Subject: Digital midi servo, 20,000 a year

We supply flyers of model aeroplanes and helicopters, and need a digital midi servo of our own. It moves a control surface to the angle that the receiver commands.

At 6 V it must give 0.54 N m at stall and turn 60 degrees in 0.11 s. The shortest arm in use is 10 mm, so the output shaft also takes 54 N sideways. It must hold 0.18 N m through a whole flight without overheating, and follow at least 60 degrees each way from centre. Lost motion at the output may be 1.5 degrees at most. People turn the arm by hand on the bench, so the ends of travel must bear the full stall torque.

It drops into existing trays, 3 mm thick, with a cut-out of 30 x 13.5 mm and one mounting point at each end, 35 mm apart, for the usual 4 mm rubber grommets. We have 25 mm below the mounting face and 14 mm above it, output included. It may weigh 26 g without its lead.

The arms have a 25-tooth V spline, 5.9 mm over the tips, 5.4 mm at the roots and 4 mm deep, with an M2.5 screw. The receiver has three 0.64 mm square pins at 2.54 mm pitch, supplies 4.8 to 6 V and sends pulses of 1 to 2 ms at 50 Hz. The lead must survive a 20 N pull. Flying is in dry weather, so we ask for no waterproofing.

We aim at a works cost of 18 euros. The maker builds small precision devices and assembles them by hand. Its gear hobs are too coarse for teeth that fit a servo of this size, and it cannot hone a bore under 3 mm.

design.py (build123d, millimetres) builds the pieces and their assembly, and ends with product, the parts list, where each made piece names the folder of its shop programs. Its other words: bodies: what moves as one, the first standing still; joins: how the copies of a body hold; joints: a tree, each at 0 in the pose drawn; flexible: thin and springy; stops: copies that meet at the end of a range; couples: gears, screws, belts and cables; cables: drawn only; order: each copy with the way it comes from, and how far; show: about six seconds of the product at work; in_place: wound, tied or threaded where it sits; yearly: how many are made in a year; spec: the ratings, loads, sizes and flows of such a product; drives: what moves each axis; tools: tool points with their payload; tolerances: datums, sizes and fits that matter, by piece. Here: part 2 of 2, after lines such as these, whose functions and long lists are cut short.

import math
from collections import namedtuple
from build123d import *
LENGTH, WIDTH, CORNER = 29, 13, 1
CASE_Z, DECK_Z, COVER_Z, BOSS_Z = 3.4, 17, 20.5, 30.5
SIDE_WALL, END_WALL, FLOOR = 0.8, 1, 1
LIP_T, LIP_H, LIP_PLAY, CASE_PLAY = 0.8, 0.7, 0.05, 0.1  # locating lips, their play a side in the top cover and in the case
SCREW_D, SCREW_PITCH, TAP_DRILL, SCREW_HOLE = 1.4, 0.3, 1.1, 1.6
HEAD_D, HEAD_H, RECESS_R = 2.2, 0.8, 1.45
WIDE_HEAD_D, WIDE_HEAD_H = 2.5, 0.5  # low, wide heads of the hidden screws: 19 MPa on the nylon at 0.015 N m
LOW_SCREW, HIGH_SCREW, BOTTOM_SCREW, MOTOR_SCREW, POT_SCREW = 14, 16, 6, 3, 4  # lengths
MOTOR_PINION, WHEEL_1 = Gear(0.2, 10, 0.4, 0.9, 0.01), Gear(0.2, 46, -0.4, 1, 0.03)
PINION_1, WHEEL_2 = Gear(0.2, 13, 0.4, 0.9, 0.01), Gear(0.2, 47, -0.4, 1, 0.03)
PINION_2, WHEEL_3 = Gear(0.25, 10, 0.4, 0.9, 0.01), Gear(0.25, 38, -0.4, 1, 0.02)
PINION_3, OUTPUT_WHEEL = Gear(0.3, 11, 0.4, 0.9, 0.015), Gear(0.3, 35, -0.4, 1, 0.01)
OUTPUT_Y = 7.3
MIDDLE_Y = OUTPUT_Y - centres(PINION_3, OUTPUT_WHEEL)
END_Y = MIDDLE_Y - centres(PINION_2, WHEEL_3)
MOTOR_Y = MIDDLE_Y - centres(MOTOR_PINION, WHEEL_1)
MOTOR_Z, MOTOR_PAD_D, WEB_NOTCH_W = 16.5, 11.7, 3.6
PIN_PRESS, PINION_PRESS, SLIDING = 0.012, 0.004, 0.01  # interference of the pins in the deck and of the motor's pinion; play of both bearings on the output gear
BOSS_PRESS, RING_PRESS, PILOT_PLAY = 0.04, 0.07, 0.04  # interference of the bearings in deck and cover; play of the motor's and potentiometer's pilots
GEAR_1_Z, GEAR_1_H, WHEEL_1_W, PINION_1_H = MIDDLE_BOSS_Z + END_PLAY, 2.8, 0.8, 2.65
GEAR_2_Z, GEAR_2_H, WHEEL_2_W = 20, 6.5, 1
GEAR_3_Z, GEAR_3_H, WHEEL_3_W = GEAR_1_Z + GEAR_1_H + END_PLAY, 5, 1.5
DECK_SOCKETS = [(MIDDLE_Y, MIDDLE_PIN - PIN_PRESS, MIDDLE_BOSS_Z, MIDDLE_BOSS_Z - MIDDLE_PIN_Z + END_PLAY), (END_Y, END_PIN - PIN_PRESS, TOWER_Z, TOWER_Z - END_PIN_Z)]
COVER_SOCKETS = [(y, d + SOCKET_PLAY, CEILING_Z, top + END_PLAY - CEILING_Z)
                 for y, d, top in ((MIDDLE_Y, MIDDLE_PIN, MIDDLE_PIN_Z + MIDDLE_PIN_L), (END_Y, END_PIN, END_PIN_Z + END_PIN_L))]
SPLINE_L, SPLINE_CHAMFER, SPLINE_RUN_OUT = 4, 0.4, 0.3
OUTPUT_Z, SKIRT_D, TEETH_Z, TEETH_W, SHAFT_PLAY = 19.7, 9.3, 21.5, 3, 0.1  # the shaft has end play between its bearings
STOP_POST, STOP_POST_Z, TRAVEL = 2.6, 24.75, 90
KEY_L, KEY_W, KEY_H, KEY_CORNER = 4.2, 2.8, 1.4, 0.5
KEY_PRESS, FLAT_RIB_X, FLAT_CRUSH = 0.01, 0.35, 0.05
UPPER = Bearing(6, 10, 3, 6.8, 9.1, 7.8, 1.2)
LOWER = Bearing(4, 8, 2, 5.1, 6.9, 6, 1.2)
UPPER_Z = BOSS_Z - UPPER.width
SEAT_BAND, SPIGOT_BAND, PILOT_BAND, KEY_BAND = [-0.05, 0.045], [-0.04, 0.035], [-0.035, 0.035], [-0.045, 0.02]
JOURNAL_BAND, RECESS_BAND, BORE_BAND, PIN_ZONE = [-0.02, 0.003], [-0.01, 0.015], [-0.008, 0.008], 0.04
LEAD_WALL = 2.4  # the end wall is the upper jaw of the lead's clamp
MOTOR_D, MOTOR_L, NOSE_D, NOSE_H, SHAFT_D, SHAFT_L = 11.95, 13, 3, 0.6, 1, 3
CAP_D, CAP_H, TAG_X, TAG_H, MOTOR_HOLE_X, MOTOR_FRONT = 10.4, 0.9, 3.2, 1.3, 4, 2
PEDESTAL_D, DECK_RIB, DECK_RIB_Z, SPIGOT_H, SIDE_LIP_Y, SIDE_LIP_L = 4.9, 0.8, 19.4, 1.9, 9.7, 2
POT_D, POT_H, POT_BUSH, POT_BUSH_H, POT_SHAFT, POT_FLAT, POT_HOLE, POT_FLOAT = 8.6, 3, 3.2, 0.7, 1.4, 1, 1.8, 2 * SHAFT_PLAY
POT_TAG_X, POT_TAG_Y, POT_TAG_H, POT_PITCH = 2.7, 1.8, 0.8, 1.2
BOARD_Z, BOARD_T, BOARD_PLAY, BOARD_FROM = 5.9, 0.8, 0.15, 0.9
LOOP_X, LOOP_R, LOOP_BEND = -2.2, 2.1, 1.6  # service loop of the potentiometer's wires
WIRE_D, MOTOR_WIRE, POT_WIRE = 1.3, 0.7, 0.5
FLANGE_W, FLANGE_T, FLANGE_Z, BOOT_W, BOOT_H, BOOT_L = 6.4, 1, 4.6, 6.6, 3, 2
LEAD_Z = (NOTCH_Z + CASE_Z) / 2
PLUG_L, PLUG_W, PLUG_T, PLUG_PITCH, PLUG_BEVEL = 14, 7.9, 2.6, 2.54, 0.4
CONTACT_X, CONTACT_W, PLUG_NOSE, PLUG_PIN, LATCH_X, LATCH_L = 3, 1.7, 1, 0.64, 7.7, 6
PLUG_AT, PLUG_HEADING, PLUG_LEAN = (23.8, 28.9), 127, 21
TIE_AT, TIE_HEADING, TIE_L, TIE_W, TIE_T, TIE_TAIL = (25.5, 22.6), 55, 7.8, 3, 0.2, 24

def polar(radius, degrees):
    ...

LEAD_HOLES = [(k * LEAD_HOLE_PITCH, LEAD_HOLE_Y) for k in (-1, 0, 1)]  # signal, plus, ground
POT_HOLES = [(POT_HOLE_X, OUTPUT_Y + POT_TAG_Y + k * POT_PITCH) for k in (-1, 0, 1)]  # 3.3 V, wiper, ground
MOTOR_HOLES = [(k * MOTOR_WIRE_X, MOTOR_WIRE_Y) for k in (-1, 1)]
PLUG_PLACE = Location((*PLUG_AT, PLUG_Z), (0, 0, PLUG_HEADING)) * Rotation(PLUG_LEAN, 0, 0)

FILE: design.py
# ---------------------------------------------------------------- wiring
BOW = [(0, 18.8, 0), (0.9, 21.2, 12), (3, 23, 30), (5.9, 24.2, 55), (11.6, 24.8, 75), (15.5, 24.6, 80), (18.7, 23.7, 85), (21.5, 22.4, 90), (24, 20.4, 90), (26.3, 17.8, 105),
       (28.2, 14.3, 115), (30, 10.5, 110), (32.3, 7.7, 105), (34.8, 7.1, 95), (36.9, 9.3, 90), (36.3, 13, 90), (33.4, 16.2, 95), (29.7, 18.9, 95), (26.3, 21.3, 90), (22.4, 23.8, 90),
       (18.1, 25.8, 90), (13.5, 27.4, 90), (10.2, 29.2, 90), (8.3, 32.1, 90), (9.2, 34.9, 90), (11.9, 35.9, 90), (14.9, 34.9, 90), (17.9, 32.3, 90), (21.3, 27.9, 90), (24.2, 24.6, 90),
       (27.5, 22.2, 90), (31.2, 19.9, 90), (35.2, 17.7, 90), (38.8, 16.9, 90), (41.4, 18.4, 90), (41.1, 21.4, 95), (38.4, 22.5, 100), (34.8, 22.9, 100), (30.8, 23.4, 95), (27.6, 24.9, 90)]


def lead_wire(k):
    """One wire of the flat lead, from its hole in the board to its contact: k is -1 signal, 0 plus, 1 ground."""
    inner = LENGTH / 2 - LEAD_WALL - 2 * LIP_PLAY
    way = [["frame", [*LEAD_HOLES[k + 1], BOARD_Z], [0, 0, -1]], ["frame", [k * WIRE_D, inner, LEAD_Z], [0, 1, 0]], ["frame", [k * WIRE_D, LENGTH / 2 + BOOT_L, LEAD_Z], [0, 1, 0]]]
    mouth = PLUG_PLACE * Location((0, 0, -k * PLUG_PITCH))
    line = [(0, LENGTH / 2 + BOOT_L), *(point[:2] for point in BOW), PLUG_AT]
    for i, (x, y, twist) in enumerate(BOW):
        ahead = (Vector(line[i + 2]) - Vector(x, y)).normalized() + (Vector(x, y) - Vector(line[i])).normalized()
        across, rise = polar(k * WIRE_D, twist)
        side = Vector(ahead.Y, -ahead.X).normalized() * across
        middle = LEAD_Z if i < 2 else 1.5 * WIRE_D + TIE_T + 0.05
        way.append(["frame", [x + side.X, y + side.Y, middle - rise], list(ahead.normalized())])
    along = [*polar(1, PLUG_HEADING), 0]
    return way + [["frame", list(mouth.position), along], ["frame", list((mouth * Location((CONTACT_X, 0, 0))).position), along]]


def motor_wire(k):
    tag_z = MOTOR_Z - MOTOR_L - CAP_H - TAG_H + 0.5
    x, y = MOTOR_HOLES[k > 0]
    return [["frame", [x, y, BOARD_Z], [0, 0, -1]], ["frame", [x, y, tag_z + 2.5], [0, 0, -1]], ["frame", [x, y - 2.5, tag_z], [0, -1, 0]], ["frame", [k * TAG_X, MOTOR_Y + 0.1, tag_z], [0, -1, 0]]]


def pot_wire(k):
    """19 long: it hangs 9 out of the case, is soldered to the board there, and folds into a loop as the board goes in."""
    x, y = POT_HOLES[k + 1]
    upper = DECK_Z - POT_H - POT_TAG_H + POT_WIRE / 2
    lower = upper - 2 * LOOP_R
    way = [(x, BOARD_Z + BOARD_T, 90), (x, lower - LOOP_BEND, 90), (x - LOOP_BEND, lower, 180), (LOOP_X, lower, 180), (LOOP_X - LOOP_R, lower + LOOP_R, 90), (LOOP_X, upper, 0), (POT_TAG_X, upper, 0)]
    return [["frame", [across, y, z], [polar(1, heading)[0], 0, polar(1, heading)[1]]] for across, z, heading in way]


def bought_screw(length, head=HEAD_D, kind="machine screw with locking patch", pitch=SCREW_PITCH):
    return {"bought": f"{kind} M1.4 x {length}, pan head {head}, cross recess, blackened", "material": "steel", "finish": "blackened steel", "grams": round(0.02 + 0.01 * length, 2),
            "threads": [{"male": True, "d": SCREW_D, "pitch": pitch, "from": [0, 0, 0], "to": [0, 0, -length]}]}


def hinge(name, y, z, **more):
    return {"name": name, "type": "hinge", "on": "frame", "moves": name, "at": [0, y, z], "axis": [0, 0, 1], **more}


def copies(name, count):
    return [f"{name}-{k + 1}" for k in range(count)]


BLACK = "#323235 plastic"
MOTOR = "coreless motor 12 x 13, shaft 1, 6 V, 2.4 ohm, 25500 rpm, 5.5 mN m and 2.5 A at stall"
POT = "servo potentiometer 8.6 mm, 5k linear, 220 degrees, flatted shaft 1.4"
UPPER_NAME, LOWER_NAME = "ball bearing MR106ZZ 6 x 10 x 3", "ball bearing MR84, open, 4 x 8 x 2"
PLUG = "servo plug, JR pattern, three crimped sockets at 2.54, 6 V 3 A"
ABOVE, BELOW = [0, 0, 1], [0, 0, -1]
COVER_SEAT = [0, OUTPUT_Y, UPPER_Z + UPPER.width / 2 - COVER_Z]
COVER_BORES = [[d / 2, y, z + depth / 2 - COVER_Z] for y, d, z, depth in COVER_SOCKETS]
DECK_SPIGOT = [(LOWER.bore + BOSS_PRESS) / 2, OUTPUT_Y, OUTPUT_Z + SPIGOT_H / 2 - DECK_Z]
DECK_PILOT = [0, MOTOR_Y, 0]
DECK_BORES = [[d / 2, y, z - depth / 2 - DECK_Z] for y, d, z, depth in DECK_SOCKETS]

product = {
    "name": "Digital midi servo",
    "yearly": 20000,
    "pieces": {
        "Top cover": {"folder": "top_cover", "material": "PA6-GF30", "finish": BLACK},
        "Gear deck": {"folder": "gear_deck", "material": "PA6-GF30", "finish": BLACK},
        "Bottom cover": {"folder": "bottom_cover", "material": "aluminium A380", "finish": "#323235 aluminium"},  # die cast, painted black
        "Middle case": {"folder": "middle_case", "material": "aluminium 6063-T6", "finish": "#3c58b4 anodised aluminium"},
        "Label": {"folder": "label", "material": "PET", "finish": "#5f83c4 plastic"},
        "Output gear": {"folder": "output_gear", "material": "stainless steel 420", "finish": "#d3d2cb stainless steel"},
        "Gear 1": {"folder": "gear_1", "material": "case-hardening steel 16MnCr5", "finish": "steel"},
        "Gear 2": {"folder": "gear_2", "material": "case-hardening steel 16MnCr5", "finish": "steel"},
        "Gear 3": {"folder": "gear_3", "material": "case-hardening steel 16MnCr5", "finish": "steel"},
        "Motor pinion": {"folder": "motor_pinion", "material": "brass C360", "finish": "brass"},
        "Key": {"folder": "key", "material": "PA6", "finish": "white plastic"},
        "Grommet": {"folder": "grommet", "material": "rubber NBR", "finish": "black rubber"},
        "Insulating pad": {"folder": "insulating_pad", "material": "foam", "finish": "black foam"},
        "Insulating film": {"folder": "insulating_film", "material": "PET", "finish": "white plastic"},
        "Board": {"folder": "board", "material": "FR4", "finish": "green plastic"},
        "Motor": {"bought": MOTOR, "material": "steel", "finish": "nickel", "grams": 5.2,
                  "threads": [{"male": False, "d": SCREW_D, "pitch": SCREW_PITCH, "from": [x, 0, 0], "to": [x, 0, -MOTOR_FRONT]} for x in (-MOTOR_HOLE_X, MOTOR_HOLE_X)]},
        "Motor rotor": {"bought": MOTOR, "material": "copper", "finish": "copper", "grams": 0.7},
        "Potentiometer": {"bought": POT, "material": "PBT", "finish": "#2f6b4f plastic", "grams": 0.5},
        "Potentiometer shaft": {"bought": POT, "material": "brass", "finish": "brass", "grams": 0.1},
        "Upper inner ring": {"bought": UPPER_NAME, "material": "bearing steel", "finish": "polished steel", "grams": 0.2},
        "Upper outer ring": {"bought": UPPER_NAME, "material": "bearing steel", "finish": "polished steel", "grams": 0.5},
        "Lower inner ring": {"bought": LOWER_NAME, "material": "bearing steel", "finish": "polished steel", "grams": 0.1},
        "Lower outer ring": {"bought": LOWER_NAME, "material": "bearing steel", "finish": "polished steel", "grams": 0.27},
        "Middle pin": {"bought": "needle roller 1.5 x 12.4", "material": "hardened steel, 60 HRC", "finish": "ground steel", "grams": 0.17},
        "End pin": {"bought": "needle roller 1 x 7.8, DIN 5402", "material": "hardened steel, 60 HRC", "finish": "ground steel", "grams": 0.05},
        "Cover screw 14": bought_screw(LOW_SCREW),
        "Cover screw 16": bought_screw(HIGH_SCREW),
        "Bottom screw": bought_screw(BOTTOM_SCREW, WIDE_HEAD_D),
        "Motor screw": bought_screw(MOTOR_SCREW, WIDE_HEAD_D),
        "Potentiometer screw": bought_screw(POT_SCREW, WIDE_HEAD_D, "thread-forming screw", -0.45),
        "Plug": {"bought": PLUG, "material": "PA6", "finish": "#f0ecee plastic", "grams": 0.2},
        "Plug contact": {"bought": PLUG, "material": "phosphor bronze", "finish": "gold", "grams": 0.06},
        "Twist tie": {"bought": "twist tie, silver foil on wire, 3 wide", "material": "PET foil on steel wire", "finish": "chrome", "grams": 0.05, "flexible": True},
    },
    # The bearings' rings on the output gear are a sliding fit, and turn with it by friction
    "bodies": {
        "frame": ["Middle case-1"],
        "output": ["Output gear-1", "Key-1", "Upper inner ring-1", "Lower outer ring-1", "Potentiometer shaft-1"],
        "gear 3": ["Gear 3-1"],
        "gear 2": ["Gear 2-1"],
        "gear 1": ["Gear 1-1"],
        "rotor": ["Motor rotor-1", "Motor pinion-1"],
    },
    "joins": [
        ["Motor pinion-1", "Motor rotor-1", "press"],  # a light fit that keeps the brass under its yield
        ["Motor pinion-1", "Motor rotor-1", "glue"],  # retaining compound: 40 N mm, seven times the motor's stall torque
        ["Middle pin-1", "Gear deck-1", "press"],  # flush with the deck's underside
        ["End pin-1", "Gear deck-1", "press"],
        ["Key-1", "Potentiometer shaft-1", "press"],
        ["Motor-1", "Middle case-1", "glue"],  # heat-conducting adhesive in the seat: it takes the motor's torque and heat, and holds the deck on the case during assembly
        ["Upper outer ring-1", "Top cover-1", "press"],  # a plain seat; should it creep, the stop posts hold the output gear down
        ["Lower inner ring-1", "Gear deck-1", "press"],
        ["Label-1", "Top cover-1", "glue"],  # self-adhesive
        ["Insulating pad-1", "Potentiometer-1", "glue"],  # self-adhesive
        ["Insulating film-1", "Bottom cover-1", "glue"],  # self-adhesive
    ],
    "joints": [
        hinge("output", OUTPUT_Y, UPPER_Z, range=[-TRAVEL, TRAVEL]),
        hinge("gear 3", MIDDLE_Y, GEAR_3_Z + GEAR_3_H / 2),
        hinge("gear 2", END_Y, GEAR_2_Z + GEAR_2_H - 2),
        hinge("gear 1", MIDDLE_Y, GEAR_1_Z + GEAR_1_H / 2),
        hinge("rotor", MOTOR_Y, MOTOR_Z),
    ],
    # The board commands 80 degrees each way at most; the stops are met only when the shaft is turned by hand.
    "stops": [{"joint": "output", "at": way * TRAVEL, "between": ["Output gear-1", "Top cover-1"]} for way in (-1, 1)],
    "couples": [
        {"follows": "gear 3", "drive": "output", "ratio": -OUTPUT_WHEEL.teeth / PINION_3.teeth, "between": ["Gear 3-1", "Output gear-1"]},
        {"follows": "gear 2", "drive": "gear 3", "ratio": -WHEEL_3.teeth / PINION_2.teeth, "between": ["Gear 2-1", "Gear 3-1"]},
        {"follows": "gear 1", "drive": "gear 2", "ratio": -WHEEL_2.teeth / PINION_1.teeth, "between": ["Gear 1-1", "Gear 2-1"]},
        {"follows": "rotor", "drive": "gear 1", "ratio": -WHEEL_1.teeth / MOTOR_PINION.teeth, "between": ["Motor pinion-1", "Gear 1-1"]},
    ],
    # The bands that keep the bearings tight in cover and deck, the key tight on its shaft and the gears on their centres
    "tolerances": {
        "Top cover": {"datums": [[0, END_WALL / 2 - LENGTH / 2, 0], COVER_SEAT, COVER_BORES[-1]],
                      "features": [{"at": COVER_SEAT, "size": SEAT_BAND}, *[{"at": bore, "size": "H7", "position": PIN_ZONE} for bore in COVER_BORES]]},
        "Gear deck": {"datums": [[0, LENGTH / 2 - END_WALL, 0], DECK_SPIGOT, DECK_PILOT],
                      "features": [{"at": DECK_SPIGOT, "size": SPIGOT_BAND}, {"at": DECK_PILOT, "size": PILOT_BAND}, *[{"at": bore, "size": "H7", "position": PIN_ZONE} for bore in DECK_BORES]]},
        "Output gear": {"features": [{"at": [(UPPER.bore - SLIDING) / 2, 0, UPPER_Z + UPPER.width / 2 - OUTPUT_Z], "size": JOURNAL_BAND}, {"at": [0, 0, LOWER.width / 2], "size": RECESS_BAND}]},
        **{name: {"features": [{"at": [0, 0, high - 1], "size": BORE_BAND}]} for name, high in (("Gear 1", GEAR_1_H), ("Gear 2", GEAR_2_H), ("Gear 3", GEAR_3_H))},
        "Key": {"features": [{"at": [0, (KEY_PRESS - POT_SHAFT) / 2, KEY_H / 2], "size": KEY_BAND}]},
    },
    # Teeth and pins run in molybdenum disulphide gear grease (friction 0.12 at most), with which the train passes 72%.
    # The board holds the motor to 1.9 A: 4.2 mN m x 201 x 0.72 = 0.6 N m at stall on 6 V (sold as 0.54, a third of it for long) and 0.58 on 4.8 V;
    # 25500 rpm / 201, less a tenth for the grease's drag, is 60 degrees in 0.09 s, or 0.10 with run-up and braking
    "drives": [{"joint": "output", "by": ["Motor-1", "Motor rotor-1"], "rated": 0.18, "peak": 0.54, "speed": 545, "brake": False}],
    "tools": [{"on": "Output gear-1", "at": [0, OUTPUT_Y, BOSS_Z + SPLINE_L], "payload_kg": 5.4}],
    # Rails: 4.8 to 6 V from the receiver by the red and brown wires, 1.6 A at stall on 6 V and 1.8 A on 4.8 V (plug and wires bear 3 A), through the slow 2 A chip fuse F1;
    #   3.3 V, 5 mA from the board's regulator U2 for the controller U1 and the potentiometer.
    # Motor: H-bridge Q1 to Q4 (low sides 5 A, rated for 3 V at the gate; high sides 12 A), by the two motor wires. One high side stays on and the far low side chops at 100 kHz; between pulses the current
    #   freewheels through the high sides, so it is nearly smooth: holding 0.18 N m takes 0.57 A, 0.8 W in the winding.
    #   U1 works the current out from its duty and the wiper's speed, and holds it to 1.9 A. After 2 s at stall (60 K in the winding, which bears 125 C), or 0.5 s above 50 C, it cuts back to 0.57 A until the shaft is free,
    #   and further if its own temperature indicator passes 85 C; with the wiper's signal out of range it brakes the motor.
    #   While U1 is in reset, the bridge is off: the high sides' bipolar drivers get no current, and the low sides' gates have pull-downs.
    # Potentiometer: U1's analogue input, by three wires with a service loop. All wires are soldered to the board outside the case.
    # Command: pulses of 1 to 2 ms at 50 Hz by the orange wire to U1. No brake and no stop button: pulling the plug cuts the drive.
    "cables": [
        *[{"d": WIRE_D, "finish": colour, "through": lead_wire(k)} for k, colour in ((-1, "#e8875a plastic"), (0, "#c5302a plastic"), (1, "#96583a plastic"))],
        *[{"d": MOTOR_WIRE, "finish": colour, "through": motor_wire(k)} for k, colour in ((-1, "red plastic"), (1, "black plastic"))],
        *[{"d": POT_WIRE, "finish": colour, "through": pot_wire(k)} for k, colour in ((-1, "red plastic"), (0, "white plastic"), (1, "black plastic"))],
    ],
    "order": [
        {"put": ["Middle case-1"]},
        {"group": "deck", "steps": [  # pins and bearing are pressed in with an anvil under the bare deck
            {"put": ["Gear deck-1"]},
            {"put": ["Middle pin-1", "End pin-1"], "from": ABOVE, "travel": 8},
            {"put": ["Gear 1-1"], "from": ABOVE, "travel": 12},  # pins and teeth are greased as they go in
            {"put": ["Lower inner ring-1", "Lower outer ring-1"], "from": ABOVE, "travel": 6},
            {"put": ["Potentiometer-1", "Potentiometer shaft-1"], "from": BELOW, "travel": 12},  # with its wires on
            {"put": copies("Potentiometer screw", 2), "from": BELOW, "travel": 6},
            {"put": ["Key-1"], "from": ABOVE, "travel": 5},  # with the anvil behind the potentiometer; the key is then set square across, at neutral
            {"put": ["Insulating pad-1"], "from": BELOW, "travel": 4},
            {"group": "motor", "steps": [
                {"put": ["Motor-1", "Motor rotor-1"]},
                {"put": ["Motor pinion-1"], "from": ABOVE, "travel": 4}]},
            {"put": ["@motor"], "from": BELOW, "travel": 8},
            {"put": copies("Motor screw", 2), "from": ABOVE, "travel": 8}]},
        {"put": ["@deck"], "from": ABOVE, "travel": 18},  # the adhesive sets before the case is turned over
        {"put": ["Board-1"], "from": BELOW, "travel": 10},
        {"put": ["Grommet-1"], "from": BELOW, "travel": 4},
        {"group": "bottom", "steps": [
            {"put": ["Bottom cover-1"]},
            {"put": ["Insulating film-1"], "from": ABOVE, "travel": 6}]},
        {"put": ["@bottom"], "from": BELOW, "travel": 8},
        {"put": copies("Bottom screw", 4), "from": BELOW, "travel": 9},
        {"put": ["Gear 2-1"], "from": ABOVE, "travel": 12},
        # Wheel 3 reaches under the 6 mm journal, so these two go down in mesh. One gripper holds each: gear 3 is started on its fixed pin, the output gear is brought
        # to it from the side, and guided by the pin they find the lead-ins of bearing, pinion and key
        {"group": "last mesh", "steps": [
            {"put": ["Gear 3-1"]},
            {"put": ["Output gear-1"], "from": [0, 1, 0], "travel": 10}]},
        {"put": ["@last mesh"], "from": ABOVE, "travel": 12},
        {"put": ["Top cover-1"], "from": ABOVE, "travel": 16},
        {"put": copies("Cover screw 14", 2) + copies("Cover screw 16", 2), "from": ABOVE, "travel": 19},
        {"put": ["Upper outer ring-1", "Upper inner ring-1"], "from": ABOVE, "travel": 9},  # last, over the spline and in plain view
        {"put": ["Label-1"], "from": ABOVE, "travel": 6},
        {"put": ["Plug-1", *copies("Plug contact", 3)], "from": ABOVE, "travel": 10},  # it comes crimped on the lead, which goes in with the board
        {"put": ["Twist tie-1"], "in_place": "tied"},
    ],
    "show": [
        {"move": {"output": 60}, "seconds": 1},
        {"move": {"output": -60}, "seconds": 1.5},
        {"move": {"output": 80}, "seconds": 1.3},
        {"move": {"output": -80}, "seconds": 1.4},
        {"move": {"output": 0}, "seconds": 0.8},
    ],
    "spec": {"grams": 25, "volts": 6, "mates": [["Output gear-1", "M2.5"]], "loads": [{"joint": "output", "newton_metres": 0.54}, {"on": "Output gear-1", "newtons": 54, "way": [1, 0, 0], "at": [0, OUTPUT_Y, BOSS_Z + SPLINE_L]}]},
}
